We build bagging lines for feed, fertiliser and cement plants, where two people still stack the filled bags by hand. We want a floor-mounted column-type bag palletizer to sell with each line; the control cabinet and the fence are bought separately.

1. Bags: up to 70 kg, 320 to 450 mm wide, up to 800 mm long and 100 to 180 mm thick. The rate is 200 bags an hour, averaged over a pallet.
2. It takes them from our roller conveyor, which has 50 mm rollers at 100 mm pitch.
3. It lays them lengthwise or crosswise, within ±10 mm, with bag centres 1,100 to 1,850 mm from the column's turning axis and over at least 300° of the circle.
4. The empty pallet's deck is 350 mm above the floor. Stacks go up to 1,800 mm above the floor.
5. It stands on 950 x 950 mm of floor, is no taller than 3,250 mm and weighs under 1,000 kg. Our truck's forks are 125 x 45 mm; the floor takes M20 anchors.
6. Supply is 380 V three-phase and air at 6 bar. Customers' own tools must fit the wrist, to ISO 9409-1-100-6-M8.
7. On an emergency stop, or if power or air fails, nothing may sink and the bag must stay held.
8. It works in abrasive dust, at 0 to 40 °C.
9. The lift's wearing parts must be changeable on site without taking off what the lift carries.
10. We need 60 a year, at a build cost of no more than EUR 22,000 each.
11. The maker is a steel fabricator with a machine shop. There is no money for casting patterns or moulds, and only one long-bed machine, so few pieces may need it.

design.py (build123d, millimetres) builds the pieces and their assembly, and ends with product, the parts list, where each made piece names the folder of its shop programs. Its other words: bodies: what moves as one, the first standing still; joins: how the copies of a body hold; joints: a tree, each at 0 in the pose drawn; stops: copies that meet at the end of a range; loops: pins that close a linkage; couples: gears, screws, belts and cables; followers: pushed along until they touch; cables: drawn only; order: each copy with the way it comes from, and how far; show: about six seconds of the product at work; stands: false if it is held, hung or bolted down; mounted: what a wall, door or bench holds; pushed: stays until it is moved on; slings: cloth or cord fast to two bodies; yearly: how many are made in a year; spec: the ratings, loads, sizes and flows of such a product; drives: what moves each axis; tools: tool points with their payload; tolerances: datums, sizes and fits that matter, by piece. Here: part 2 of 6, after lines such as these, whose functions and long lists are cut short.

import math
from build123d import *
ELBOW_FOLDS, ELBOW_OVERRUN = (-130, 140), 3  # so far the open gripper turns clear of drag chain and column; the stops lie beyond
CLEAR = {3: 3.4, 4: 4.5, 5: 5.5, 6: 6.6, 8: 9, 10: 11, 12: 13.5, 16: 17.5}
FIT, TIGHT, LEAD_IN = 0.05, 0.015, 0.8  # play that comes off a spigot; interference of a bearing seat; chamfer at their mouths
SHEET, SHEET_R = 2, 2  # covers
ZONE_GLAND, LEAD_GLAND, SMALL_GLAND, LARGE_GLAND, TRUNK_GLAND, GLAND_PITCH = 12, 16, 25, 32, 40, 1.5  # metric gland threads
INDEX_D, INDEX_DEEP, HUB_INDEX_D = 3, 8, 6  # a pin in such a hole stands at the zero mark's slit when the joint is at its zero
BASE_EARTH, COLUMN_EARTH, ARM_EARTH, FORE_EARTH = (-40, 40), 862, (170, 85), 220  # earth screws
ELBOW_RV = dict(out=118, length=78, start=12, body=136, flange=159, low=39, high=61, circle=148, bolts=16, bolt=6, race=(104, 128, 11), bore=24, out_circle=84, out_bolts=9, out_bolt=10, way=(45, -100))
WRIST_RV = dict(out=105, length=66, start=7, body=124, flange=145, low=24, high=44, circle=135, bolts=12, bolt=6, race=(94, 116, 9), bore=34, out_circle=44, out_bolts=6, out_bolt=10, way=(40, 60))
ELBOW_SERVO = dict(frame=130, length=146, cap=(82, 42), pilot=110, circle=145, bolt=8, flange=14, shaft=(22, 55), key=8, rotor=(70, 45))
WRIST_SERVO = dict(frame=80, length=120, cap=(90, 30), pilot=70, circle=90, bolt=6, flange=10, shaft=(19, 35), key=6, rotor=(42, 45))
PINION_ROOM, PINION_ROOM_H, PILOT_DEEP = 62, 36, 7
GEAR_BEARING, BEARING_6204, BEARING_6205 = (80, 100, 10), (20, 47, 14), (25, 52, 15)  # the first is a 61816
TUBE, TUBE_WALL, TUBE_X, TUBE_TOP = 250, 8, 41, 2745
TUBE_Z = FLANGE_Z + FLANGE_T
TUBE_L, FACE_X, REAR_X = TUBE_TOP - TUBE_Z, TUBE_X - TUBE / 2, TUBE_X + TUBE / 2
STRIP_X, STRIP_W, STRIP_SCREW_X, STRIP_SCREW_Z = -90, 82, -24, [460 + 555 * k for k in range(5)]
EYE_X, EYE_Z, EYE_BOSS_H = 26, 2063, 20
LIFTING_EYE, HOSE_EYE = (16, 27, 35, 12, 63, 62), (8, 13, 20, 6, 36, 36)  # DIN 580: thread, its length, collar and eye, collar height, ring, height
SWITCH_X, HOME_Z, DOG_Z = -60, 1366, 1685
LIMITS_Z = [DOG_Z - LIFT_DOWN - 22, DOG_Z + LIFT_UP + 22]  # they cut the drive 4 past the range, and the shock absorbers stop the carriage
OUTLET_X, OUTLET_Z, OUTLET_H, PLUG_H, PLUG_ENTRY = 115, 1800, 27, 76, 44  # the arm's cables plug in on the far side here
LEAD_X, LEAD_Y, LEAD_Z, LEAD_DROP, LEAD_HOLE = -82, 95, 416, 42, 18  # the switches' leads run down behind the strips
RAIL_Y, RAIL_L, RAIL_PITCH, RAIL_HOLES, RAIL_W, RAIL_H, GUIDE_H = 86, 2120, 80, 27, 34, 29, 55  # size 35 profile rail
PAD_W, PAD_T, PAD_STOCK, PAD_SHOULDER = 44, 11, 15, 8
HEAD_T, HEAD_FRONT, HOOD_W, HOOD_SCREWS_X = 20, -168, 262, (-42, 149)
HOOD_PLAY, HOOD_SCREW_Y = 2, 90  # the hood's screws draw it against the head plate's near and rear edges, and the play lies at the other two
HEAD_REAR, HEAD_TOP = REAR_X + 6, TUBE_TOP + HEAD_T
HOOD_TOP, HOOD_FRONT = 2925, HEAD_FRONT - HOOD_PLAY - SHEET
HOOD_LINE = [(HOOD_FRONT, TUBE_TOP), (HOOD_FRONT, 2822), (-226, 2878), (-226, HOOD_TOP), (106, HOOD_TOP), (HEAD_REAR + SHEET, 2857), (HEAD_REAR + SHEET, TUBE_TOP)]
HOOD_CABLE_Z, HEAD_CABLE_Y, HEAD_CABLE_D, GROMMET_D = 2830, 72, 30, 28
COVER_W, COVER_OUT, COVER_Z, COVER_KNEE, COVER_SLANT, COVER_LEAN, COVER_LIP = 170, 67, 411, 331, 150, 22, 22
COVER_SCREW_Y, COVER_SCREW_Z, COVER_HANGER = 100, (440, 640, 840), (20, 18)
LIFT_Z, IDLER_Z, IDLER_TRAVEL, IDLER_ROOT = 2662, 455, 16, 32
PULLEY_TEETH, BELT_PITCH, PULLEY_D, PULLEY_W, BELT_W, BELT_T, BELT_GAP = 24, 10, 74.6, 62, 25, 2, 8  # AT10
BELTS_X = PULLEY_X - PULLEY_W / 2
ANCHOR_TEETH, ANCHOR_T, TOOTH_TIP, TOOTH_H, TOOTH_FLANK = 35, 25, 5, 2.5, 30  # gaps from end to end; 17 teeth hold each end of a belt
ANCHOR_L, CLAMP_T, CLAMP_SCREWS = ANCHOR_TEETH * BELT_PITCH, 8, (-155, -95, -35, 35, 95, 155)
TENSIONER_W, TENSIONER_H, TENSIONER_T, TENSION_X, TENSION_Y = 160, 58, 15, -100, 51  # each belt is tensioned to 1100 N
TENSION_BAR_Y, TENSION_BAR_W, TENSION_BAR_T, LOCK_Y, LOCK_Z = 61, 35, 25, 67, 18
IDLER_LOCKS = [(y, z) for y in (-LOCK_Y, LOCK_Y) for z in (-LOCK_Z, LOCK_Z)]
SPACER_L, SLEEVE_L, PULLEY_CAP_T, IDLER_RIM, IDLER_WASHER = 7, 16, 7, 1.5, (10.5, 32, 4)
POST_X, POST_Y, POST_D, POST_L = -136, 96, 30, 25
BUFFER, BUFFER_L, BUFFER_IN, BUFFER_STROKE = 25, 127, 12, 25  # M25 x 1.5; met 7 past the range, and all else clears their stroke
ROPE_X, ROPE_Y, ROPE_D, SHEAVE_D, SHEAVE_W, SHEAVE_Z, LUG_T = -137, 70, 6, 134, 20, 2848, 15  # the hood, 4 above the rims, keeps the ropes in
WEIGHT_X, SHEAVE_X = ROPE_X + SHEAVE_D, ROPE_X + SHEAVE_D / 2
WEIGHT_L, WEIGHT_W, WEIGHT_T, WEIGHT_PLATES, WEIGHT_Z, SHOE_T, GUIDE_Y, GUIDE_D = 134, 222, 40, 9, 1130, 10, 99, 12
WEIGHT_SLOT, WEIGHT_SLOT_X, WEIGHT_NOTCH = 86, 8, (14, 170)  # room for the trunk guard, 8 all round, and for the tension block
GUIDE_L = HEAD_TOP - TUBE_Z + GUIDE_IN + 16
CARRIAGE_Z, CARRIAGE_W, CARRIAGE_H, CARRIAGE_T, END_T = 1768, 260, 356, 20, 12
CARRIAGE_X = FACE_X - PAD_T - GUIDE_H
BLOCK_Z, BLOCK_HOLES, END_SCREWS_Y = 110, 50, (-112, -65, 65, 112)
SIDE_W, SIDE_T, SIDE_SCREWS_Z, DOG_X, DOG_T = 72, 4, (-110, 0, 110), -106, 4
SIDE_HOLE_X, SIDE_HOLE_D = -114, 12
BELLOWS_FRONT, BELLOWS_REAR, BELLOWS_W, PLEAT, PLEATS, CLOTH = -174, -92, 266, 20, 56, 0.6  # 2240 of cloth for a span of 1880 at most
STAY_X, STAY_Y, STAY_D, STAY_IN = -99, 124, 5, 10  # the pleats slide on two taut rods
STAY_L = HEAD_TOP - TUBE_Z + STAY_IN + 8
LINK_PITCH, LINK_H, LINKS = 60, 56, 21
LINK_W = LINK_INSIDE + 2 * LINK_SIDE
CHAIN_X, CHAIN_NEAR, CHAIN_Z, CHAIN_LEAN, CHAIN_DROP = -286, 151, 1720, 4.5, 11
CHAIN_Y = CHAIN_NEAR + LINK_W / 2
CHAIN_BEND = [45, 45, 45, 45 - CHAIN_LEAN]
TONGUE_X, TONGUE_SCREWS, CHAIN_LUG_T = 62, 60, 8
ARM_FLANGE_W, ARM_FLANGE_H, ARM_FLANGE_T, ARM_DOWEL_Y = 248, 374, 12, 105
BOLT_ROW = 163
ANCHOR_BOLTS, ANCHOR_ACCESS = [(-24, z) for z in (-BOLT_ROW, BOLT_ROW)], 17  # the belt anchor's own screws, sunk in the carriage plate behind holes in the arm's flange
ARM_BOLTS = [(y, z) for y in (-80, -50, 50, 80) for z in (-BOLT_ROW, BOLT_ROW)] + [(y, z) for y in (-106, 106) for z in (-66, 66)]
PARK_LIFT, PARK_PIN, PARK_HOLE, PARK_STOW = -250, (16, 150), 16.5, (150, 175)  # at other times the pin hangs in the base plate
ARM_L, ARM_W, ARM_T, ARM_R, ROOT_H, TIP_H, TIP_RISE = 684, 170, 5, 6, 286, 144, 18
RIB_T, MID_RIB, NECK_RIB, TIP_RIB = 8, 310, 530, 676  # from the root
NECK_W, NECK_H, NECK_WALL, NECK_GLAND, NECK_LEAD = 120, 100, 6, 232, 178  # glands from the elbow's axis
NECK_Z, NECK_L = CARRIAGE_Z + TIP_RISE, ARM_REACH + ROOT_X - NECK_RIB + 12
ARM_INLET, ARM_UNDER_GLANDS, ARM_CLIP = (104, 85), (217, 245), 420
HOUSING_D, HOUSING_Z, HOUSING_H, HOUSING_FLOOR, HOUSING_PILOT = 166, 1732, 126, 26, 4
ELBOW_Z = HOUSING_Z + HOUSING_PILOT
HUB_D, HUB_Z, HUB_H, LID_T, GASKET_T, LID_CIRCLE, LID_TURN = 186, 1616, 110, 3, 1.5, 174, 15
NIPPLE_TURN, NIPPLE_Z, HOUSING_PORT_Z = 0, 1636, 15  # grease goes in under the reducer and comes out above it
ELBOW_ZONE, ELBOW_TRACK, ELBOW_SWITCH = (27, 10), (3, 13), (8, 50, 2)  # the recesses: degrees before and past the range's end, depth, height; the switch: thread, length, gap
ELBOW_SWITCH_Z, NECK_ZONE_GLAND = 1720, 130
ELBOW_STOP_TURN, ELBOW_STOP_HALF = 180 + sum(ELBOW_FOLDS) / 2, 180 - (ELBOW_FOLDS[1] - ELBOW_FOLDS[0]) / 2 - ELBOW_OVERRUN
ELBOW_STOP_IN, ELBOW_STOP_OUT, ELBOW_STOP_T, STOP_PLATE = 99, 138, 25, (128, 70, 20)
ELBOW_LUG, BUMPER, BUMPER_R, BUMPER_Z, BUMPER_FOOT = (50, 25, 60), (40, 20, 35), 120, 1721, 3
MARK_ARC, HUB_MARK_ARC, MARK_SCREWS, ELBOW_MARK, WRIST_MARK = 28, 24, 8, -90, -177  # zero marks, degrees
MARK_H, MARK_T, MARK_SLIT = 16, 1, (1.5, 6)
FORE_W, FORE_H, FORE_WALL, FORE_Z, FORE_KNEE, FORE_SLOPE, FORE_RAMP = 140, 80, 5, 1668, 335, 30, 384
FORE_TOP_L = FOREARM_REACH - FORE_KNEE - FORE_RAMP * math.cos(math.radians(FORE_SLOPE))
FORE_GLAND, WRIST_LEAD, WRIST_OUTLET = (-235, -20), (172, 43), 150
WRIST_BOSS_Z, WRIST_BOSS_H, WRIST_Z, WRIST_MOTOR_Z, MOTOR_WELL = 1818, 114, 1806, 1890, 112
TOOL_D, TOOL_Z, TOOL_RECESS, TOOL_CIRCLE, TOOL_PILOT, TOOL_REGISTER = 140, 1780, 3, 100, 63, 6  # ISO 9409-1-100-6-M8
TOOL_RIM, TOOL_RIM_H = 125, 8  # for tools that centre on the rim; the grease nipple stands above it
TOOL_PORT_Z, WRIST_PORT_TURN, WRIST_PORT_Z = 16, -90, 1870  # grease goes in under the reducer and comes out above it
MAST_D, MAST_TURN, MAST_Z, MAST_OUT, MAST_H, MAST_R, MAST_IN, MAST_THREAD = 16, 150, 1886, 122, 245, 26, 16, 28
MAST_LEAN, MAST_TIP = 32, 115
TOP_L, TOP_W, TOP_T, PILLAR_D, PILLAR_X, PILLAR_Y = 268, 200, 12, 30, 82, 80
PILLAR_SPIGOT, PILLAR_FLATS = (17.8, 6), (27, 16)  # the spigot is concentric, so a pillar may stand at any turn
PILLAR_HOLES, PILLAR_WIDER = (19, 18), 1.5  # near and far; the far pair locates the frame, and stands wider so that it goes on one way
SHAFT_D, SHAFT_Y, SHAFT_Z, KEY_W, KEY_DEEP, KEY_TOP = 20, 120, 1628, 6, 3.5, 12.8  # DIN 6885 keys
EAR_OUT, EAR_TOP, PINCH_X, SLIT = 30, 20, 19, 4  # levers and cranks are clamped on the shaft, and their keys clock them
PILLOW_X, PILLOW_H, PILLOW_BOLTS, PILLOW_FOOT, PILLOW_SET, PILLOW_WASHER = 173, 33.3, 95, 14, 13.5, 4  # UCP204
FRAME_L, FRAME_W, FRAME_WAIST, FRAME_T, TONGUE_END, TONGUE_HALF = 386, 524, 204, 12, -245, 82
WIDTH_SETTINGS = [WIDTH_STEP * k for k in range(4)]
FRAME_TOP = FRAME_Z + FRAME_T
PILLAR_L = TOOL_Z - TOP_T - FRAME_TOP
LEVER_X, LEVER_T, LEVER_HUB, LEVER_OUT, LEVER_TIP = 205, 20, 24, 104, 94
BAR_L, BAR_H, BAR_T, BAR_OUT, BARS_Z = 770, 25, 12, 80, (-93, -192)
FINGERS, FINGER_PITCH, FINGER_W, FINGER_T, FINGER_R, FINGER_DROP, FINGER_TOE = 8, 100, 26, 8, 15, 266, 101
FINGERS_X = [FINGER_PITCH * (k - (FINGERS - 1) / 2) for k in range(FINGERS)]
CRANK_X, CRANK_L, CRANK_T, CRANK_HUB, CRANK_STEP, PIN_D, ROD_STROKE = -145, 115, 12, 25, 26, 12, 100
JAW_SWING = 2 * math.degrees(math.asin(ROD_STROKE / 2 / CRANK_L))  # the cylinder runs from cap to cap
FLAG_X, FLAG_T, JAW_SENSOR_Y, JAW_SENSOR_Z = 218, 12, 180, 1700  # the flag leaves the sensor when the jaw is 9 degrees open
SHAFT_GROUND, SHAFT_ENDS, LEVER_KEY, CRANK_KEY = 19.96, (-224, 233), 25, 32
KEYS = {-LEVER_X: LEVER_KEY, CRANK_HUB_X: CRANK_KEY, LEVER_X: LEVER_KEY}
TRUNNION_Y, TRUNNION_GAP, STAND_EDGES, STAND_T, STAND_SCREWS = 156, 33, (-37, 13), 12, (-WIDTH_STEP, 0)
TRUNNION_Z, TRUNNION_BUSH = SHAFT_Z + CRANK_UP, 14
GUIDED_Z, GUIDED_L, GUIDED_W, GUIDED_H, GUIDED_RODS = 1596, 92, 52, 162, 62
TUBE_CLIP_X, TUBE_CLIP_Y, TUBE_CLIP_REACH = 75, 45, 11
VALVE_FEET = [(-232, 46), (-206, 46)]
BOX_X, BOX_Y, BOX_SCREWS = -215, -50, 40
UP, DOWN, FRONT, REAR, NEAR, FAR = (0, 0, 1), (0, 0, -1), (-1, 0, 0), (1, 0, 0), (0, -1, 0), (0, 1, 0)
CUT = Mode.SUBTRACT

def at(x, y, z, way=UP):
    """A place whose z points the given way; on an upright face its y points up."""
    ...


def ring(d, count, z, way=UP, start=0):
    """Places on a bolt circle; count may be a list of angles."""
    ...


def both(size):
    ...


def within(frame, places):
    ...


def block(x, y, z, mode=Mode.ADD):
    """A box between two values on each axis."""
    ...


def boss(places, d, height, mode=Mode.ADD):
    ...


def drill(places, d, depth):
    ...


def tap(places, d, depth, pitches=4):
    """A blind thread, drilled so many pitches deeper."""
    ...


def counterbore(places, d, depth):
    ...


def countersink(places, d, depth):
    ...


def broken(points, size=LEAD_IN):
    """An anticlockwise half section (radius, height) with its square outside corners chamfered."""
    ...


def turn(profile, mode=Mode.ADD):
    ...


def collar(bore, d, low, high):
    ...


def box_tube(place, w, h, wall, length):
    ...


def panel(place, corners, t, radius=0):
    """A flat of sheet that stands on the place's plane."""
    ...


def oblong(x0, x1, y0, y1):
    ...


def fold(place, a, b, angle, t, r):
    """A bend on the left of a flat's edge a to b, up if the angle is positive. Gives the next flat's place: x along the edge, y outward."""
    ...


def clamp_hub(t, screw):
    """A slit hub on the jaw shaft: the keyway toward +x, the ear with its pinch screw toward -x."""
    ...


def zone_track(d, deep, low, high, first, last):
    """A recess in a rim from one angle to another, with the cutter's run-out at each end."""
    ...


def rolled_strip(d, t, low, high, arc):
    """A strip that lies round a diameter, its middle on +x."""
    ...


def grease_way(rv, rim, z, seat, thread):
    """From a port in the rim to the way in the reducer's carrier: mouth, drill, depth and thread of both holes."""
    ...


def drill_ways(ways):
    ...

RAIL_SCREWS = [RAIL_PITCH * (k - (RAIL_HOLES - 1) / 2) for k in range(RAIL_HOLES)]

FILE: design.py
def make_rail_pad():  # the rail lies against its shoulder
    edge = RAIL_W / 2 + PAD_SHOULDER
    with BuildPart() as pad:
        block(both(RAIL_L / 2), (edge - PAD_W, edge), (0, PAD_STOCK))
        block(both(RAIL_L / 2), (edge - PAD_W, RAIL_W / 2), (PAD_T, PAD_STOCK), CUT)
        drill([at(x, 0, PAD_T) for x in RAIL_SCREWS], 8, PAD_T)
    return pad.part


def make_plain_rail_pad():  # no shoulder: the second rail is set parallel to the first by the carriage
    with BuildPart() as pad:
        add(make_rail_pad())
        split(bisect_by=Plane.XY.offset(PAD_T), keep=Keep.BOTTOM)
    return pad.part


HOOD_SCREWS = [at(x, -HOOD_W / 2, HEAD_T / 2, NEAR) for x in HOOD_SCREWS_X] + [at(HEAD_REAR, y, HEAD_T / 2, REAR) for y in both(HOOD_SCREW_Y)]


def make_head_plate():
    with BuildPart() as plate:
        panel(Pos(), oblong(HEAD_FRONT, HEAD_REAR, -HOOD_W / 2, HOOD_W / 2 - HOOD_PLAY), HEAD_T, 6)
        drill([at(x, y, HEAD_T) for x in (ROPE_X, WEIGHT_X) for y in both(ROPE_Y)], 18, HEAD_T)
        drill([at(WEIGHT_X, y, HEAD_T) for y in both(GUIDE_Y)], CLEAR[GUIDE_D], HEAD_T)
        drill([at(STAY_X, y, HEAD_T) for y in both(STAY_Y)], CLEAR[STAY_D], HEAD_T)
        drill([at(OUTLET_X, HEAD_CABLE_Y, HEAD_T)], LARGE_GLAND, HEAD_T)
        drill([at(x, y, HEAD_T) for x, y in HEAD_BOLTS], CLEAR[10], HEAD_T)
        tap(HOOD_SCREWS, 5, 10)
    return plate.part


HEAD_BAR_X, HEAD_BAR_T = 74, 20
HEAD_BOLTS = [(x, y) for x in (90, 138) for y in both(98)]


def make_head_bar():  # welded into the tube's mouth, behind the counterweight's way
    with BuildPart() as bar:
        panel(Pos(), oblong(HEAD_BAR_X, REAR_X - TUBE_WALL, *both(TUBE / 2 - TUBE_WALL)), HEAD_BAR_T, 10)
        drill([at(OUTLET_X, HEAD_CABLE_Y, HEAD_BAR_T)], HEAD_CABLE_D, HEAD_BAR_T)
        drill([at(x, y, HEAD_BAR_T) for x, y in HEAD_BOLTS], 10, HEAD_BAR_T)
    return bar.part


EYE_BOSS_PROFILE = broken(collar(0, 36, 0, EYE_BOSS_H))


def make_eye_boss():
    with BuildPart() as part:
        turn(EYE_BOSS_PROFILE)
        drill([at(0, 0, EYE_BOSS_H)], LIFTING_EYE[0], EYE_BOSS_H)
    return part.part


def edge_strip(switches, notch=None):
    with BuildPart() as strip:
        panel(Pos(), oblong(STRIP_X, STRIP_X + STRIP_W, 14, TUBE_L - 2), SHEET, 2)
        drill([at(STRIP_SCREW_X, z - TUBE_Z, SHEET) for z in STRIP_SCREW_Z], 6, SHEET)
        drill([at(SWITCH_X, z + step - TUBE_Z, SHEET) for z in switches for step in both(10)], 6, SHEET)
        with BuildSketch():
            with Locations(*[(LEAD_X, z - LEAD_DROP - TUBE_Z) for z in switches]):
                SlotOverall(36, 5, rotation=90)
        extrude(amount=SHEET, mode=CUT)
        if notch:
            block((STRIP_X, notch[0] + CHAIN_LUG_T + 6), (notch[1] - TUBE_Z - 26, notch[1] - TUBE_Z + 26), (0, SHEET), CUT)
    return strip.part


def make_near_strip():
    return edge_strip([HOME_Z])


def make_far_strip():
    return edge_strip(LIMITS_Z, CHAIN_ANCHOR)


def make_hood_wrap():
    """One strip, folded along the hood's outer line."""
    legs = [Vector(b) - Vector(a) for a, b in zip(HOOD_LINE, HOOD_LINE[1:])]
    angles = [math.degrees(math.atan2(v.cross(u).Z, v.dot(u))) for u, v in zip(legs, legs[1:])]
    setbacks = [0, *((SHEET_R + SHEET * (a > 0)) * math.tan(math.radians(abs(a) / 2)) for a in angles), 0]
    with BuildPart() as wrap:
        place = at(HOOD_FRONT, -HOOD_W / 2, 0, REAR)
        for k, leg in enumerate(legs):
            length = leg.length - setbacks[k] - setbacks[k + 1]
            panel(place, oblong(0, HOOD_W, 0, length), SHEET)
            if k < len(angles):
                place = fold(place, (0, length), (HOOD_W, length), angles[k], SHEET, SHEET_R)
        drill([at(HOOD_LINE[-1][0], HEAD_CABLE_Y, HOOD_CABLE_Z - TUBE_TOP, REAR)], GROMMET_D, SHEET)
        drill([at(HOOD_LINE[-1][0], y, HEAD_T / 2, REAR) for y in both(HOOD_SCREW_Y)], 6.6, SHEET)
    return wrap.part


def make_plain_hood_side():
    with BuildPart() as side:
        panel(Pos(), [(x, z - TUBE_TOP) for x, z in HOOD_LINE[::-1]], SHEET, SHEET + SHEET_R)
    return side.part


def make_hood_side():
    with BuildPart() as side:
        add(make_plain_hood_side())
        drill([at(x, HEAD_T / 2, SHEET) for x in HOOD_SCREWS_X], 6.6, SHEET)
    return side.part


def make_rear_cover():
    """Back, slanted top, two sides and their lips from one blank; z points at the column."""
    t, r, lean = SHEET, SHEET_R, math.radians(COVER_LEAN)
    half, deep = COVER_W / 2 - t - r, COVER_OUT - 2 * (t + r)
    top, run = COVER_KNEE + COVER_SLANT * math.cos(lean), COVER_SLANT * math.sin(lean) - t - r
    with BuildPart() as cover:
        panel(Pos(), oblong(-half, half, 0, COVER_KNEE - 4), t)
        panel(Pos(), oblong(1 - half, half - 1, 0, COVER_KNEE), t)
        slant = fold(Pos(), (1 - half, COVER_KNEE), (half - 1, COVER_KNEE), COVER_LEAN, t, r)
        panel(slant, oblong(0, 2 * half - 2, 0, COVER_SLANT + 20), t)
        for a, b, way in (((-half, 0), (-half, COVER_KNEE - 4), 1), ((half, COVER_KNEE - 4), (half, 0), -1)):
            side = fold(Pos(), a, b, 90, t, r) * Pos(a[1], 0, 0)
            panel(side, [(0, 0), (way * (COVER_KNEE - 4), 0), (way * (COVER_KNEE + 14), 2), (way * top, run), (way * top, deep), (0, deep)][::way], t)
            lip = fold(side, (min(0, way * top), deep), (max(0, way * top), deep), -90, t, r)
            panel(lip, oblong(0, top, 0, COVER_LIP), t)
        drill([at(y, z - COVER_Z, COVER_OUT) for y in both(COVER_SCREW_Y) for z in COVER_SCREW_Z], 6.6, t)
        drill([at(way[0] * COVER_W / 2, *COVER_HANGER, way) for way in (FRONT, REAR)], 5, t)  # it hangs by these for coating
    return cover.part


BUFFER_POST_PROFILE = broken(collar(0, POST_D, 0, POST_L), 0.5)


def make_buffer_post():
    with BuildPart() as post:
        turn(BUFFER_POST_PROFILE)
        drill([at(0, 0, POST_L)], BUFFER, POST_L)
    return post.part


# ================================================================ lift drive and counterweight
IDLER_SEAT, IDLER_SEAT_R, SEAT_R = (PULLEY_W - SLEEVE_L) / 2, (BEARING_6205[1] - TIGHT) / 2, (BEARING_6204[1] - TIGHT) / 2
IDLER_PROFILE = broken([(IDLER_SEAT_R, 0), (PULLEY_D / 2 + 3, 0), (PULLEY_D / 2 + 3, PULLEY_W), (IDLER_SEAT_R, PULLEY_W), (IDLER_SEAT_R, IDLER_SEAT + SLEEVE_L),
                        (23, IDLER_SEAT + SLEEVE_L), (23, IDLER_SEAT), (IDLER_SEAT_R, IDLER_SEAT)])
IDLER_SHOULDER = FACE_X - BELTS_X - SLEEVE_L / 2 - BEARING_6205[2]
IDLER_STACK, IDLER_BACK, JOURNAL_R = IDLER_SHOULDER + SLEEVE_L + 2 * BEARING_6205[2], -TUBE_WALL - TENSIONER_T, BEARING_6205[0] / 2 - 0.01
IDLER_PIN_PROFILE = broken([(0, IDLER_BACK + 3), (IDLER_ROOT / 2, IDLER_BACK + 3), (IDLER_ROOT / 2, IDLER_SHOULDER), (JOURNAL_R, IDLER_SHOULDER), (JOURNAL_R, IDLER_STACK - 1), (0, IDLER_STACK - 1)])
SPACER_PROFILE, SLEEVE_PROFILE = broken(collar(20.2, 27, 0, SPACER_L), 0.3), broken(collar(25.2, IDLER_ROOT, 0, SLEEVE_L), 0.3)
PULLEY_CAP_PROFILE = broken(collar(0, 42, 0, PULLEY_CAP_T), 0.5)
PIN_THREAD = 24


def pin_profile(grip):
    """A headed axle with an M16 end, which a nut draws tight."""
    end = 2 - grip
    return broken([(0, end - PIN_THREAD), (8, end - PIN_THREAD), (8, end - 4), (6.5, end - 4), (6.5, end), (9.99, end), (9.99, 0), (13.5, 0), (13.5, 6), (0, 6)], 1)


SHEAVE_PIN_PROFILE = pin_profile(BEARING_6204[2] + SPACER_L + LUG_T)
SHEAVE_RIM = SHEAVE_D / 2 + 4
SHEAVE_PROFILE = broken([(21, -SHEAVE_W / 2), (SHEAVE_RIM, -SHEAVE_W / 2), (SHEAVE_RIM, SHEAVE_W / 2), (SEAT_R, SHEAVE_W / 2), (SEAT_R, -BEARING_6204[2] / 2), (21, -BEARING_6204[2] / 2)])
ROPE_GROOVE = 7


def turned(profile):
    with BuildPart() as part:
        turn(profile)
    return part.part


def make_pulley_cap():
    with BuildPart() as cap:
        turn(PULLEY_CAP_PROFILE)
        drill([at(0, 0, PULLEY_CAP_T)], CLEAR[10], PULLEY_CAP_T)
    return cap.part


def make_idler_pulley():
    with BuildPart() as pulley:
        turn(IDLER_PROFILE)
        turn(collar(PULLEY_D, 2 * PULLEY_D, IDLER_RIM, PULLEY_W - IDLER_RIM), CUT)
    return pulley.part


def make_idler_pin():
    """Welded into the tension block from both sides."""
    with BuildPart() as pin:
        turn(IDLER_PIN_PROFILE)
        tap([at(0, 0, IDLER_STACK - 1)], 10, 19)
    return pin.part


def make_sheave_pin():
    return turned(SHEAVE_PIN_PROFILE)


def make_spacer_ring():
    return turned(SPACER_PROFILE)


def make_idler_sleeve():
    return turned(SLEEVE_PROFILE)


def make_rope_sheave():
    with BuildPart() as sheave:
        turn(SHEAVE_PROFILE)
        with BuildSketch(Plane.XZ):
            with Locations(((SHEAVE_D - ROPE_D) / 2 + 10, 0)):
                SlotOverall(20, ROPE_GROOVE)
        revolve(axis=Axis.Z, mode=CUT)
    return sheave.part


def make_sheave_lug():
    high = SHEAVE_Z - HEAD_TOP
    with BuildPart() as lug:
        panel(Pos(), [(-45, -high), (45, -high), (25, 16), (14, 26), (-14, 26), (-25, 16)], LUG_T)
        drill([at(0, 0, LUG_T)], BEARING_6204[0], LUG_T)
    return lug.part


def make_tension_block():
    """Slides on the inside of the column's front wall; four screws clamp the wall between it and the tension bars."""
    with BuildPart() as part:
        panel(Pos(), oblong(*both(TENSIONER_W / 2), *both(TENSIONER_H / 2)), TENSIONER_T, 4)
        drill([at(0, 0, TENSIONER_T)], IDLER_ROOT, TENSIONER_T)
        drill([at(*p, TENSIONER_T) for p in IDLER_LOCKS], 10, TENSIONER_T)
    return part.part


def make_tension_bar():
    """On the column's face beside the idler: tension screw and lock screws are worked from the front."""
    with BuildPart() as bar:
        block([TENSION_BAR_Y + x for x in both(TENSION_BAR_W / 2)], both(TENSIONER_H / 2), (0, TENSION_BAR_T))
        drill([at(LOCK_Y, z, TENSION_BAR_T) for z in both(LOCK_Z)], CLEAR[10], TENSION_BAR_T)
        drill([at(TENSION_Y, TENSIONER_H / 2, FACE_X - TENSION_X, FAR)], 10, TENSIONER_H)
    return bar.part


ANCHOR_Y = PULLEY_D / 2 - ANCHOR_T


def make_belt_anchor():
    """With the lift pinned and its two screws out, it runs up from behind the carriage and turns to the front on the slack belts, which are changed with the arm in place."""
    tip, root = TOOTH_TIP / 2, TOOTH_TIP / 2 + TOOTH_H * math.tan(math.radians(TOOTH_FLANK))
    with BuildPart() as part:
        block(both(ANCHOR_L / 2), (0, PULLEY_W), (0, ANCHOR_T))
        with BuildSketch(Plane(at(0, 0, ANCHOR_T, FAR))):
            with GridLocations(BELT_PITCH, 1, ANCHOR_TEETH, 1):
                Polygon((-tip, -TOOTH_H), (tip, -TOOTH_H), (root, 0), (-root, 0), align=None)
        extrude(amount=PULLEY_W, mode=CUT)
        drill([at(x, BELTS_X - CARRIAGE_X, ANCHOR_T) for x in CLAMP_SCREWS], 6, ANCHOR_T)
        tap([at(x, 0, -y - ANCHOR_Y, NEAR) for y, x in ANCHOR_BOLTS], 10, 19)
    return part.part


def make_belt_clamp():
    with BuildPart() as plate:
        panel(Pos(), oblong(*both(BELT_W + BELT_GAP / 2), *both(ANCHOR_L / 2)), CLAMP_T, 4)
        countersink([at(0, y, CLAMP_T) for y in CLAMP_SCREWS], 6, CLAMP_T)
    return plate.part


def weight_blank(t):
    """A U that is open to the rear; its centre of mass lies between the ropes."""
    with BuildSketch() as outline:
        Rectangle(WEIGHT_L, WEIGHT_W)
        with Locations((-WEIGHT_L / 2, 0)):
            Rectangle(2 * WEIGHT_NOTCH[0], WEIGHT_NOTCH[1], mode=CUT)
        with Locations((WEIGHT_L / 2 + WEIGHT_SLOT_X, 0)):
            SlotCenterToCenter(WEIGHT_L, WEIGHT_SLOT, mode=CUT)
        fillet([v for v in outline.vertices() if abs(v.X) > WEIGHT_L / 4], 6)
    extrude(outline.sketch, t)


def make_weight_plate():
    with BuildPart() as plate:
        weight_blank(WEIGHT_T)
        drill([at(0, y, WEIGHT_T) for y in both(ROPE_Y)], 12, WEIGHT_T)
        drill([at(0, y, WEIGHT_T) for y in both(GUIDE_Y)], GUIDE_D + 4, WEIGHT_T)
    return plate.part


def make_guide_rod():
    return turned(collar(0, GUIDE_D, 0, GUIDE_L))


def make_weight_shoe():
    with BuildPart() as shoe:
        weight_blank(SHOE_T)
        drill([at(0, y, SHOE_T) for y in both(ROPE_Y)], CLEAR[10], SHOE_T)
        drill([at(0, y, SHOE_T) for y in both(GUIDE_Y)], GUIDE_D + 0.6, SHOE_T)
    return shoe.part


# ================================================================ carriage
BLOCKS = [(y, z) for y in both(RAIL_Y) for z in both(BLOCK_Z)]
BLOCK_SCREWS = [(y + a, z + b) for y, z in BLOCKS for a in both(BLOCK_HOLES / 2) for b in both(BLOCK_HOLES / 2)]


def make_carriage_plate():
    t = CARRIAGE_T
    with BuildPart() as plate:
        block(both(CARRIAGE_W / 2), both(CARRIAGE_H / 2), (0, t))
        counterbore([at(x, y, t) for x, y in BLOCK_SCREWS], 8, t)
        counterbore([at(x, y, t) for x, y in ANCHOR_BOLTS], 10, t)
        drill([at(0, -BOLT_ROW, t)], PARK_HOLE, t)
        drill([at(x, y, t) for x, y in ARM_BOLTS], 12, t)
        drill([at(x, 0, t) for x in both(ARM_DOWEL_Y)], 10, t)
        tap([at(x, way[1] * CARRIAGE_H / 2, t / 2, way) for way in (NEAR, FAR) for x in END_SCREWS_Y], 6, 11)
        tap([at(way[0] * CARRIAGE_W / 2, y, t / 2, way) for way in (FRONT, REAR) for y in SIDE_SCREWS_Z], 5, 10)
    return plate.part


def make_carriage_end():  # takes bellows, ropes and buffers
    front, half = CARRIAGE_X - CARRIAGE_T, CARRIAGE_W / 2
    side = [(front, -half), (BELLOWS_REAR, -half), (BELLOWS_REAR, -112), (-126, -112), (-126, -52), (CARRIAGE_X, -52)]
    with BuildPart() as end:
        panel(Pos(), side + [(x, -y) for x, y in side[::-1]], END_T, 2)
        countersink([at(front + CARRIAGE_T / 2, y, END_T) for y in END_SCREWS_Y], 6, END_T)
        drill([at(ROPE_X, y, END_T) for y in both(ROPE_Y)], CLEAR[10], END_T)
        drill([at(STAY_X, y, END_T) for y in both(STAY_Y)], STAY_D + 3, END_T)
    return end.part


def make_carriage_side():
    front = CARRIAGE_X - CARRIAGE_T
    with BuildPart() as side:
        panel(Pos(), oblong(front, front + SIDE_W, *both(CARRIAGE_H / 2 + END_T)), SIDE_T, 3)
        drill([at(front + CARRIAGE_T / 2, z, SIDE_T) for z in SIDE_SCREWS_Z], CLEAR[5], SIDE_T)
        drill([at(DOG_X, DOG_Z - CARRIAGE_Z + step, SIDE_T) for step in both(10)], 4, SIDE_T)
        drill([at(SIDE_HOLE_X, 0, SIDE_T)], SIDE_HOLE_D, SIDE_T)
    return side.part


def make_bellows_rod():
    return turned(collar(0, STAY_D, 0, STAY_L))


def make_switch_dog():
    with BuildPart() as dog:
        panel(Pos(), oblong(-8, 14.5, -18, 18), DOG_T, 2)
        drill([at(0, step, DOG_T) for step in both(10)], CLEAR[4], DOG_T)
    return dog.part


def chain_bends(steps=0):
    """The angle at each pin of the drag chain, with the carriage so many double pitches lower."""
    bends = [CHAIN_LEAN] + [0] * LINKS
    bends[CHAIN_DROP - steps:CHAIN_DROP - steps + len(CHAIN_BEND)] = CHAIN_BEND
    return bends


CHAIN_START = at(CHAIN_X, CHAIN_Y, CHAIN_Z, NEAR) * Rot(0, 0, -90)
CHAIN_PINS = [CHAIN_START * Rot(0, 0, CHAIN_LEAN)]
for bend in chain_bends()[1:]:
    CHAIN_PINS.append(CHAIN_PINS[-1] * Pos(LINK_PITCH, 0, 0) * Rot(0, 0, bend))
CHAIN_ANCHOR = (CHAIN_PINS[-1].position.X + LINK_H / 2, CHAIN_PINS[-1].position.Z + TONGUE_X)


def chain_bracket(root):
    with BuildPart() as lug:
        panel(Pos(), oblong(root - CHAIN_Y, LINK_W / 2, -20, 20), CHAIN_LUG_T)
        fillet(lug.edges().filter_by(Axis.Z).group_by(Axis.X)[-1], 6)
        drill([at(x, 0, CHAIN_LUG_T) for x in both(TONGUE_SCREWS / 2)], 6, CHAIN_LUG_T)
    return lug.part


def make_arm_lug():
    return chain_bracket(ARM_W / 2)


def make_column_lug():
    return chain_bracket(TUBE / 2)


# ================================================================ inner arm
ARM_TOP_SLOPE = math.atan(((ROOT_H - TIP_H) / 2 - TIP_RISE) / ARM_L)
ARM_UNDER_SLOPE = math.atan(((ROOT_H - TIP_H) / 2 + TIP_RISE) / ARM_L)


def arm_edges(s, inset):
    """Heights of the lower and upper edge at s from the root, so far inside the skin."""
    return (-ROOT_H / 2 + s * math.tan(ARM_UNDER_SLOPE) + inset / math.cos(ARM_UNDER_SLOPE), ROOT_H / 2 - s * math.tan(ARM_TOP_SLOPE) - inset / math.cos(ARM_TOP_SLOPE))


def under_arm(s):
    return Pos(-s, ARM_W / 4, arm_edges(s, 0)[0]) * Rot(0, math.degrees(ARM_UNDER_SLOPE), 0) * at(0, 0, 0, DOWN)


def make_near_shell():
    """A tapered web with both flanges folded in to the seam."""
    corner = ARM_T + ARM_R
    (root_low, root_high), (tip_low, tip_high) = arm_edges(0, corner), arm_edges(ARM_L, corner)
    web = at(0, -ARM_W / 2, 0, FAR)
    with BuildPart() as shell:
        panel(web, [(0, root_low), (ARM_L, tip_low), (ARM_L, tip_high), (0, root_high)], ARM_T)
        for a, b in (((0, root_high), (ARM_L, tip_high)), ((ARM_L, tip_low), (0, root_low))):
            panel(fold(web, a, b, 90, ARM_T, ARM_R), oblong(0, math.dist(a, b), 0, ARM_W / 2 - corner), ARM_T)
    return shell.part


def make_far_shell():
    with BuildPart() as shell:
        add(make_near_shell())
        mirror(about=Plane.XZ, mode=Mode.REPLACE)
        drill([at(-ARM_INLET[0], ARM_W / 2, ARM_INLET[1], FAR)], SMALL_GLAND, ARM_T)
        drill([under_arm(s) for s in ARM_UNDER_GLANDS], LEAD_GLAND, ARM_T)
        drill([under_arm(ARM_CLIP)], CLEAR[8], ARM_T)
        drill([at(-ARM_EARTH[0], ARM_W / 2, ARM_EARTH[1], FAR)], 5, ARM_T)
    return shell.part


def arm_rib(s, for_neck):
    with BuildPart() as rib:
        panel(Pos(), oblong(*both(ARM_W / 2 - ARM_T), *arm_edges(s + RIB_T, ARM_T)), RIB_T, ARM_R + 1)
        with BuildSketch():
            with Locations((0, TIP_RISE)):
                RectangleRounded(NECK_W + 0.4, NECK_H + 0.4, 2 * NECK_WALL) if for_neck else Circle(50)
        extrude(amount=RIB_T, mode=CUT)
    return rib.part


def make_mid_rib():
    return arm_rib(MID_RIB, False)


def make_neck_rib():
    return arm_rib(NECK_RIB, True)


def make_tip_rib():
    return arm_rib(TIP_RIB, True)


def make_arm_flange():
    t = ARM_FLANGE_T
    with BuildPart() as flange:
        panel(Pos(), oblong(*both(ARM_FLANGE_W / 2), *both(ARM_FLANGE_H / 2)), t, 6)
        drill([at(x, y, t) for x, y in ARM_BOLTS], CLEAR[12], t)
        drill([at(x, y, t) for x, y in ANCHOR_BOLTS], ANCHOR_ACCESS, t)
        drill([at(0, -BOLT_ROW, t)], PARK_HOLE, t)
        drill([at(x, 0, t) for x in both(ARM_DOWEL_Y)], 10, t)
        drill([at(0, 0, t)], 110, t)  # hand hole
    return flange.part


def make_arm_neck():
    with BuildPart() as neck:
        box_tube(at(0, 0, 0, REAR), NECK_W, NECK_H, NECK_WALL, NECK_L)
        Cylinder(HOUSING_D / 2, NECK_H, mode=CUT)
        drill([at(NECK_GLAND, 0, NECK_H / 2)], LARGE_GLAND, NECK_WALL)
        drill([at(NECK_LEAD, 0, NECK_H / 2)], SMALL_GLAND, NECK_WALL)
        drill([at(NECK_ZONE_GLAND, NECK_W / 2, 0, FAR)], ZONE_GLAND, NECK_WALL)
    return neck.part


INPUT_SEAL = (20, 35, 7)
HOUSING_PROFILE = broken([(ELBOW_RV["out"] / 2, 0), (HOUSING_D / 2, 0), (HOUSING_D / 2, HOUSING_H), (ELBOW_SERVO["pilot"] / 2, HOUSING_H), (ELBOW_SERVO["pilot"] / 2, HOUSING_H - PILOT_DEEP),
                          (53, HOUSING_H - PILOT_DEEP), (53, HOUSING_FLOOR),
                          (INPUT_SEAL[1] / 2 - 3, HOUSING_FLOOR), (INPUT_SEAL[1] / 2 - 3, HOUSING_PILOT + 8), (INPUT_SEAL[1] / 2, HOUSING_PILOT + 8), (INPUT_SEAL[1] / 2, HOUSING_PILOT), (ELBOW_RV["out"] / 2, HOUSING_PILOT)])
HOUSING_WAYS = grease_way(ELBOW_RV, HOUSING_D, HOUSING_PORT_Z, HOUSING_PILOT, 8)


def mark_screws(angle, z, out=0, d=HOUSING_D):
    return [Rot(0, 0, angle + a) * at(d / 2 + out, 0, z + MARK_H / 2 + 2, REAR) for a in both(MARK_SCREWS)]


def make_elbow_housing():
    rv, m = ELBOW_RV, ELBOW_SERVO
    with BuildPart() as housing:
        turn(HOUSING_PROFILE)
        drill(ring(rv["out_circle"], rv["out_bolts"], HOUSING_FLOOR), CLEAR[rv["out_bolt"]], HOUSING_FLOOR - HOUSING_PILOT)
        tap(ring(m["circle"], 4, HOUSING_H, start=45), m["bolt"], 14)
        tap(mark_screws(ELBOW_MARK, 0), 3, 6)
        drill_ways(HOUSING_WAYS)
    return housing.part


ELBOW_STOP_Z = NECK_Z - NECK_H / 2 - ELBOW_STOP_T
ELBOW_SWITCH_SEAT = at(ELBOW_STOP_OUT, 0, ELBOW_SWITCH_Z - ELBOW_STOP_Z, REAR)

def make_elbow_stop():  # hangs from its plate beyond the arm's tip, clear of the forearm; each flank meets a buffer squarely
    lean = math.radians(ELBOW_STOP_HALF)
    apex = (ELBOW_LUG[1] / 2 + BUMPER[2]) / math.sin(lean)
    with BuildPart() as stop:
        panel(Pos(), [(apex, 0), *((ELBOW_STOP_OUT, y) for y in both((ELBOW_STOP_OUT - apex) * math.tan(lean)))], ELBOW_STOP_T)
        boss([Pos()], 2 * ELBOW_STOP_IN, ELBOW_STOP_T, CUT)
        fillet(stop.edges().filter_by(Axis.Z).group_by(Axis.X)[-1], 1.5)
        drill([ELBOW_SWITCH_SEAT], ELBOW_SWITCH[0], ELBOW_STOP_OUT)
    return stop.part


def make_elbow_stop_plate():  # welded to the housing
    reach, w, t = STOP_PLATE
    with BuildPart() as plate:
        panel(Pos(), oblong(0, reach, *both(w / 2)), t, 10)
        boss([Pos()], HOUSING_D, t, CUT)
    return plate.part


def mark_plate(d, arc):
    with BuildPart() as mark:
        rolled_strip(d, MARK_T, 2, 2 + MARK_H, arc)
        drill(mark_screws(0, 0, 2, d), CLEAR[3], 4)
        block((0, d), both(MARK_SLIT[0] / 2), (0, 2 + MARK_SLIT[1]), CUT)  # the slit that the zero is read by
    return mark.part


def make_zero_mark():
    return mark_plate(HOUSING_D, MARK_ARC)


def make_hub_mark():  # its slit meets the housing's when the forearm is straight
    return mark_plate(HUB_D, HUB_MARK_ARC)


# ================================================================ forearm and wrist
HUB_SEAT = ELBOW_Z - ELBOW_RV["low"] - HUB_Z
HUB_PROFILE = broken([(ELBOW_RV["flange"] / 2 + 1, 0), (HUB_D / 2, 0), (HUB_D / 2, HUB_H), (ELBOW_RV["body"] / 2, HUB_H), (ELBOW_RV["body"] / 2, HUB_SEAT), (ELBOW_RV["flange"] / 2 + 1, HUB_SEAT)])
HUB_PORT = Rot(0, 0, NIPPLE_TURN) * at(HUB_D / 2, 0, NIPPLE_Z - HUB_Z, REAR)
HUB_INDEX = ring(LID_CIRCLE, 2, HUB_H, start=ELBOW_MARK)  # the two hold the hub on the mill
HUB_MARK = Rot(0, 0, ELBOW_MARK) * at(0, 0, HUB_H - 5, DOWN)  # its screws pass under the zone switch
HUB_TRACKS = [sorted(ELBOW_STOP_TURN - end + side * a for a in (ELBOW_ZONE[0], -ELBOW_ZONE[1])) for side, end in zip((-1, 1), ELBOW_FOLDS)]


def make_elbow_hub():
    rv = ELBOW_RV
    with BuildPart() as hub:
        turn(HUB_PROFILE)
        tap(ring(rv["circle"], rv["bolts"], HUB_SEAT, DOWN, 180 / rv["bolts"]), rv["bolt"], 12)
        tap(ring(LID_CIRCLE, 6, 0, DOWN, LID_TURN), 5, 10)
        drill([HUB_PORT], 8, (HUB_D - rv["flange"]) / 2)
        drill(HUB_INDEX, HUB_INDEX_D, HUB_H)
        tap(within(HUB_MARK, mark_screws(0, 0, 0, HUB_D)), 3, 6)
        for first, last in HUB_TRACKS:
            zone_track(HUB_D, ELBOW_TRACK[0], HUB_H - ELBOW_TRACK[1], HUB_H, first, last)
    return hub.part


def make_elbow_lug():  # welded to the hub's tail, with a buffer on each flank
    (reach, t, high), top = ELBOW_LUG, BUMPER[1] / 2
    with BuildPart() as lug:
        block((HUB_D / 2, HUB_D / 2 + reach), both(t / 2), (top - high, top))
        drill([at(BUMPER_R, t / 2, 0, FAR)], 5, t)
    return lug.part


def make_elbow_lid():
    with BuildPart() as lid:
        boss([Pos()], HUB_D, LID_T)
        drill(ring(LID_CIRCLE, 6, LID_T, start=LID_TURN), CLEAR[5], LID_T)
    return lid.part


def make_lid_gasket():
    with BuildPart() as gasket:
        turn(collar(ELBOW_RV["flange"] + 3, HUB_D, 0, GASKET_T))
        drill(ring(LID_CIRCLE, 6, GASKET_T, start=LID_TURN), CLEAR[5], GASKET_T)
    return gasket.part


def mitre(x, lean, keep):
    split(bisect_by=Plane((x, 0, 0), z_dir=(math.cos(math.radians(lean)), 0, math.sin(math.radians(lean)))), keep=keep)


def make_forearm_root():
    with BuildPart() as tube:
        box_tube(at(0, 0, 0, FRONT), FORE_W, FORE_H, FORE_WALL, FORE_KNEE + FORE_H)
        mitre(-FORE_KNEE, -FORE_SLOPE / 2, Keep.TOP)
        Cylinder(HUB_D / 2, FORE_H, mode=CUT)
        drill([at(*FORE_GLAND, FORE_H / 2)], LARGE_GLAND, FORE_WALL)
    return tube.part


def make_forearm_ramp():
    with BuildPart() as tube:
        box_tube(at(FORE_H, 0, 0, FRONT), FORE_W, FORE_H, FORE_WALL, FORE_RAMP + 2 * FORE_H)
        mitre(0, FORE_SLOPE / 2, Keep.BOTTOM)
        mitre(-FORE_RAMP, FORE_SLOPE / 2, Keep.TOP)
    return tube.part


def make_forearm_tip():
    with BuildPart() as tube:
        box_tube(at(0, 0, 0, REAR), FORE_W, FORE_H, FORE_WALL, FORE_TOP_L + FORE_H)
        mitre(FORE_TOP_L, -FORE_SLOPE / 2, Keep.BOTTOM)
        Cylinder(HOUSING_D / 2, FORE_H, mode=CUT)
        drill([at(*WRIST_LEAD, FORE_H / 2), at(WRIST_OUTLET, FORE_W / 2, 0, FAR)], SMALL_GLAND, FORE_WALL)
        drill([at(FORE_EARTH, FORE_W / 2, 0, FAR)], 5, FORE_WALL)
    return tube.part


WRIST_SEAL = (33, 52, 6)
WRIST_SEAT, WRIST_WEB = WRIST_Z + WRIST_RV["high"] - WRIST_BOSS_Z, (WRIST_Z + WRIST_RV["length"] + 2 - WRIST_BOSS_Z, WRIST_MOTOR_Z - WRIST_BOSS_Z)
WRIST_PROFILE = broken([(WRIST_RV["flange"] / 2 + 1, 0), (HOUSING_D / 2, 0), (HOUSING_D / 2, WRIST_BOSS_H), (MOTOR_WELL / 2, WRIST_BOSS_H), (MOTOR_WELL / 2, WRIST_WEB[1]), (WRIST_SERVO["pilot"] / 2, WRIST_WEB[1]),
                        (WRIST_SERVO["pilot"] / 2, WRIST_WEB[1] - PILOT_DEEP), (WRIST_SEAL[1] / 2, WRIST_WEB[1] - PILOT_DEEP), (WRIST_SEAL[1] / 2, WRIST_WEB[0]),
                        (WRIST_RV["body"] / 2, WRIST_WEB[0]), (WRIST_RV["body"] / 2, WRIST_SEAT), (WRIST_RV["flange"] / 2 + 1, WRIST_SEAT)])
WRIST_WAYS = [(Rot(0, 0, WRIST_PORT_TURN) * at(HOUSING_D / 2, 0, WRIST_PORT_Z - WRIST_BOSS_Z, REAR), 6.8, (HOUSING_D - WRIST_RV["body"]) / 2 + 1, 8)]


def make_wrist_housing():
    rv, m = WRIST_RV, WRIST_SERVO
    with BuildPart() as housing:
        turn(WRIST_PROFILE)
        tap(ring(rv["circle"], rv["bolts"], WRIST_SEAT, DOWN, 180 / rv["bolts"]), rv["bolt"], 12)
        drill(ring(m["circle"], 4, WRIST_WEB[1], start=45), m["bolt"], WRIST_WEB[1] - WRIST_WEB[0])
        tap([Rot(0, 0, MAST_TURN) * at(HOUSING_D / 2, 0, MAST_Z - WRIST_BOSS_Z, REAR)], MAST_D, MAST_IN + 3, 1.75)
        tap(mark_screws(WRIST_MARK, 0), 3, 5.5)
        drill_ways(WRIST_WAYS)
    return housing.part


TOOL_H = WRIST_Z - TOOL_Z
TOOL_PROFILE = broken([(0, TOOL_REGISTER), (TOOL_PILOT / 2, TOOL_REGISTER), (TOOL_PILOT / 2, 0), (TOOL_RIM / 2, 0), (TOOL_RIM / 2, TOOL_RIM_H), (TOOL_D / 2, TOOL_RIM_H), (TOOL_D / 2, TOOL_H + TOOL_RECESS), (WRIST_RV["out"] / 2, TOOL_H + TOOL_RECESS), (WRIST_RV["out"] / 2, TOOL_H), (0, TOOL_H)])
TOOL_WAYS = grease_way(WRIST_RV, TOOL_D, TOOL_PORT_Z, TOOL_H, 8)


def make_tool_flange():  # ISO 9409-1-100-6-M8
    rv = WRIST_RV
    with BuildPart() as flange:
        turn(TOOL_PROFILE)
        counterbore(ring(rv["out_circle"], rv["out_bolts"], TOOL_REGISTER, DOWN), rv["out_bolt"], TOOL_H - TOOL_REGISTER)
        tap(ring(TOOL_CIRCLE, 6, 0, DOWN, 30), 8, 16)
        drill(ring(TOOL_CIRCLE, 1, 0, DOWN), 8, TOOL_H + TOOL_RECESS)
        drill([Rot(0, 0, WRIST_MARK) * at(TOOL_D / 2, 0, TOOL_H - INDEX_D, REAR)], INDEX_D, INDEX_DEEP)
        drill_ways(TOOL_WAYS)
    return flange.part


def make_hose_mast():
    lean = math.radians(MAST_LEAN)
    with BuildPart() as mast:
        with BuildLine(Plane.XZ):
            FilletPolyline((HOUSING_D / 2 - MAST_IN, 0), (MAST_OUT, 0), (MAST_OUT, MAST_H), (MAST_OUT + MAST_TIP * math.sin(lean), MAST_H + MAST_TIP * math.cos(lean)), radius=MAST_R)
        with BuildSketch(Plane.YZ.offset(HOUSING_D / 2 - MAST_IN)):
            Circle(MAST_D / 2)
        sweep()
    return mast.part


# ================================================================ gripper
PILLARS = [(x, -PILLAR_Y) for x in both(PILLAR_X)] + [(x, PILLAR_Y) for x in both(PILLAR_X + PILLAR_WIDER)]
STANDS_X = [CRANK_X + side for side in both(TRUNNION_GAP + STAND_T / 2)]
HALVES = [Rot(0, 0, 0), Rot(0, 0, 180)]  # the near jaw and the far jaw are alike
PRESS_FEET = [at(x, (GUIDED_W + STAND_T) / 2 + 4, 0, DOWN) for x in both(34)]
PILLOW_FEET = [(x, y + step) for x in both(PILLOW_X) for y in both(SHAFT_Y) for step in both(PILLOW_BOLTS / 2)]
CENTRING_PROFILE = broken(collar(50, TOOL_PILOT - FIT, 0, 2 * TOOL_REGISTER - 0.3), 0.5)
PILLAR_PROFILE = broken([(0, -PILLAR_SPIGOT[1]), (PILLAR_SPIGOT[0] / 2, -PILLAR_SPIGOT[1]), (PILLAR_SPIGOT[0] / 2, 0), (PILLAR_D / 2, 0), (PILLAR_D / 2, PILLAR_L), (0, PILLAR_L)], 0.5)
SHAFT_PROFILE = broken(collar(0, SHAFT_GROUND, *SHAFT_ENDS))


def stand_feet(settings):
    """The screws of the trunnion stands and sensor posts, with the jaws set so much wider."""
    points = {(x, TRUNNION_Y + y - out) for x in STANDS_X for y in STAND_SCREWS for out in settings} | {(STANDS_X[0], JAW_SENSOR_Y + out) for out in settings}
    return [half * at(x, y, 0, DOWN) for half in HALVES for x, y in sorted(points)]


def make_gripper_plate():
    with BuildPart() as plate:
        panel(Pos(), oblong(*both(TOP_L / 2), *both(TOP_W / 2)), TOP_T, 6)
        drill([at(0, 0, TOP_T)], TOOL_PILOT, TOOL_REGISTER)
        drill(ring(TOOL_CIRCLE, 6, TOP_T, start=30), CLEAR[8], TOP_T)
        drill(ring(TOOL_CIRCLE, 1, TOP_T), 8, TOP_T)
        countersink([at(x, y, TOP_T) for x, y in PILLARS], 10, TOP_T)
        drill([at(TUBE_CLIP_X, y, TOP_T) for y in both(TUBE_CLIP_Y)], 4, TOP_T)
    return plate.part


def make_centring_ring():
    return turned(CENTRING_PROFILE)


def make_gripper_pillar():
    across, high = PILLAR_FLATS
    with BuildPart() as pillar:
        turn(PILLAR_PROFILE)
        tap([at(0, 0, PILLAR_L), at(0, 0, -PILLAR_SPIGOT[1], DOWN)], 10, 23)
        for side in (-1, 1):  # spanner flats
            block((side * across / 2, side * PILLAR_D), both(PILLAR_D), (PILLAR_L - high, PILLAR_L), CUT)
    return pillar.part


def make_gripper_frame():
    t, x, y, waist, wider = FRAME_T, FRAME_L / 2, FRAME_W / 2, FRAME_WAIST / 2, WIDTH_SETTINGS[-1]
    near = [(-x, -y), (-120, -y), (-120, -waist), (94, -waist), (94, -175), (PILLOW_X - 20, -175), (PILLOW_X - 20, -y), (x, -y)]
    with BuildPart() as frame:
        panel(Pos(), [*near, *((-a, -b) for a, b in near), (-x, TONGUE_HALF), (TONGUE_END, TONGUE_HALF), (TONGUE_END, -TONGUE_HALF), (-x, -TONGUE_HALF)], t, 6)
        with BuildSketch():
            RectangleRounded(GUIDED_L + 4, GUIDED_W + 2, 3)
            with Locations(*[half * Pos(CRANK_X + 2, -SHAFT_Y - wider / 2) for half in HALVES]):
                RectangleRounded(CRANK_T + 10, 92 + wider, 5)
            with Locations(*[half * Pos(115, 0) for half in HALVES]):
                RectangleRounded(70, 90, 12)
        extrude(amount=t, mode=CUT)
        for pair, d in zip((PILLARS[:2], PILLARS[2:]), PILLAR_HOLES):
            drill([at(*p, t) for p in pair], d, t)
        drill([at(a, b + math.copysign(out, b), t) for a, b in PILLOW_FEET for out in WIDTH_SETTINGS], 10, t)
        countersink(stand_feet(WIDTH_SETTINGS) + PRESS_FEET, 6, t)
        drill([at(*p, t) for p in VALVE_FEET], 6, t)
        drill([at(BOX_X, BOX_Y + step, t) for step in both(BOX_SCREWS / 2)], CLEAR[4], t)
    return frame.part


def make_jaw_shaft():
    with BuildPart() as shaft:
        turn(SHAFT_PROFILE)
        with BuildSketch(Plane.YZ.offset(SHAFT_D / 2 - KEY_DEEP)):
            for z, length in KEYS.items():
                with Locations((0, z)):
                    SlotOverall(length, KEY_W, rotation=90)
        extrude(amount=KEY_W, mode=CUT)
    return shaft.part


def lever_blank():
    """x points away from the bag, y up."""
    hub, shoulder, end = LEVER_HUB, BARS_Z[0] + BAR_H / 2 + 3, BARS_Z[1] - 15
    with BuildPart() as lever:
        with BuildSketch():
            with BuildLine():
                ThreePointArc((0, hub), (-hub, 0), (0, -hub))
                TangentArc((0, -hub), (50, shoulder), tangent=(1, 0))
                Polyline((50, shoulder), (BAR_OUT, shoulder), (BAR_OUT, end), (LEVER_TIP, end), (LEVER_TIP, -172), (LEVER_OUT, -150), (LEVER_OUT, -62))
                ThreePointArc((LEVER_OUT, -62), (66, -2), (0, hub))
            make_face()
        extrude(amount=LEVER_T, dir=UP)
        block((-EAR_OUT, 0), (-hub, EAR_TOP), (0, LEVER_T))
    return lever.part


def make_jaw_lever():
    with BuildPart() as lever:
        add(lever_blank())
        clamp_hub(LEVER_T, 8)
        drill([at(LEVER_OUT, z, LEVER_T / 2, REAR) for z in BARS_Z], CLEAR[8], LEVER_OUT - BAR_OUT)
    return lever.part


def crank_blank():
    with BuildPart() as crank:
        with BuildSketch(Plane.XY.rotated((0, 0, -JAW_SWING / 2))):
            Circle(LEVER_HUB)
            Polygon((-17, 0), (17, 0), (13, CRANK_L), (-13, CRANK_L), align=None)
            with Locations((0, CRANK_L)):
                Circle(13)
                Circle(PIN_D / 2, mode=CUT)
        extrude(amount=CRANK_HUB)
        block((-EAR_OUT, 0), (-LEVER_HUB, EAR_TOP), (0, CRANK_HUB))
    return crank.part


def make_jaw_crank():
    with BuildPart() as crank:
        add(crank_blank())
        with BuildSketch(Plane.XY.rotated((0, 0, -JAW_SWING / 2))):  # the arm is thinned for the clevis; the hub keeps its width for the key
            Polygon(*oblong(*both(LEVER_HUB), CRANK_STEP, 2 * CRANK_L), align=None)
        extrude(amount=CRANK_HUB - CRANK_T, mode=CUT)
        clamp_hub(CRANK_HUB, 10)
    return crank.part


def make_sensor_flag():
    with BuildPart() as flag:
        with BuildSketch():
            Circle(20)
            Polygon((0, 0), (16, -6), (62, 36), (73, 72), (54, 90), (30, 80), (2, 19), align=None)
            Circle(SHAFT_D / 2, mode=CUT)
        extrude(amount=FLAG_T)
        drill([at(-20, 0, FLAG_T / 2, FRONT)], 6, 20)
    return flag.part


def make_rack_bar():
    with BuildPart() as bar:
        block(both(BAR_L / 2), both(BAR_H / 2), (0, BAR_T))
        drill([at(x, 0, BAR_T) for x in FINGERS_X], 6, BAR_T)
        drill([at(x, 0, BAR_T) for x in both(LEVER_X)], 8, BAR_T)
    return bar.part


def make_finger(wider=0):
    """Each width setting has its own set, with toes so much longer that they shut to the same 128 under the bag. The narrowest is fitted."""
    t, half, heel, reach = FINGER_T, FINGER_W / 2, FINGER_T + FINGER_R - FINGER_DROP, FINGER_TOE + wider
    with BuildPart() as finger:
        panel(Pos(), oblong(-half, half, heel, BARS_Z[0] + BAR_H / 2), t)
        toe = fold(Pos(), (half, heel), (-half, heel), 90, t, FINGER_R)
        with BuildSketch(Plane(toe)) as blade:
            Polygon((0, 0), (FINGER_W, 0), (FINGER_W, 50 + wider), (FINGER_W - 4, reach), (4, reach), (0, 50 + wider), align=None)
            fillet(blade.vertices().group_by(Axis.Y)[-1], 8)
        extrude(amount=t)
        drill([at(0, z, t) for z in BARS_Z], CLEAR[6], t)
    return finger.part


def make_trunnion_stand():
    high = TRUNNION_Z - FRAME_TOP
    with BuildPart() as stand:
        block(STAND_EDGES, (0, high + 15), both(STAND_T / 2))
        drill([at(0, high, STAND_T / 2)], TRUNNION_BUSH, STAND_T)
        tap([at(x, 0, 0, NEAR) for x in STAND_SCREWS], 6, 15)
    return stand.part


def make_sensor_post():
    high = JAW_SENSOR_Z - FRAME_TOP
    with BuildPart() as post:
        block(both(10), (0, 40), both(STAND_T / 2))
        drill([at(0, high, STAND_T / 2)], 12, STAND_T)
        tap([at(0, 0, 0, NEAR)], 6, 15, 2.5)
    return post.part
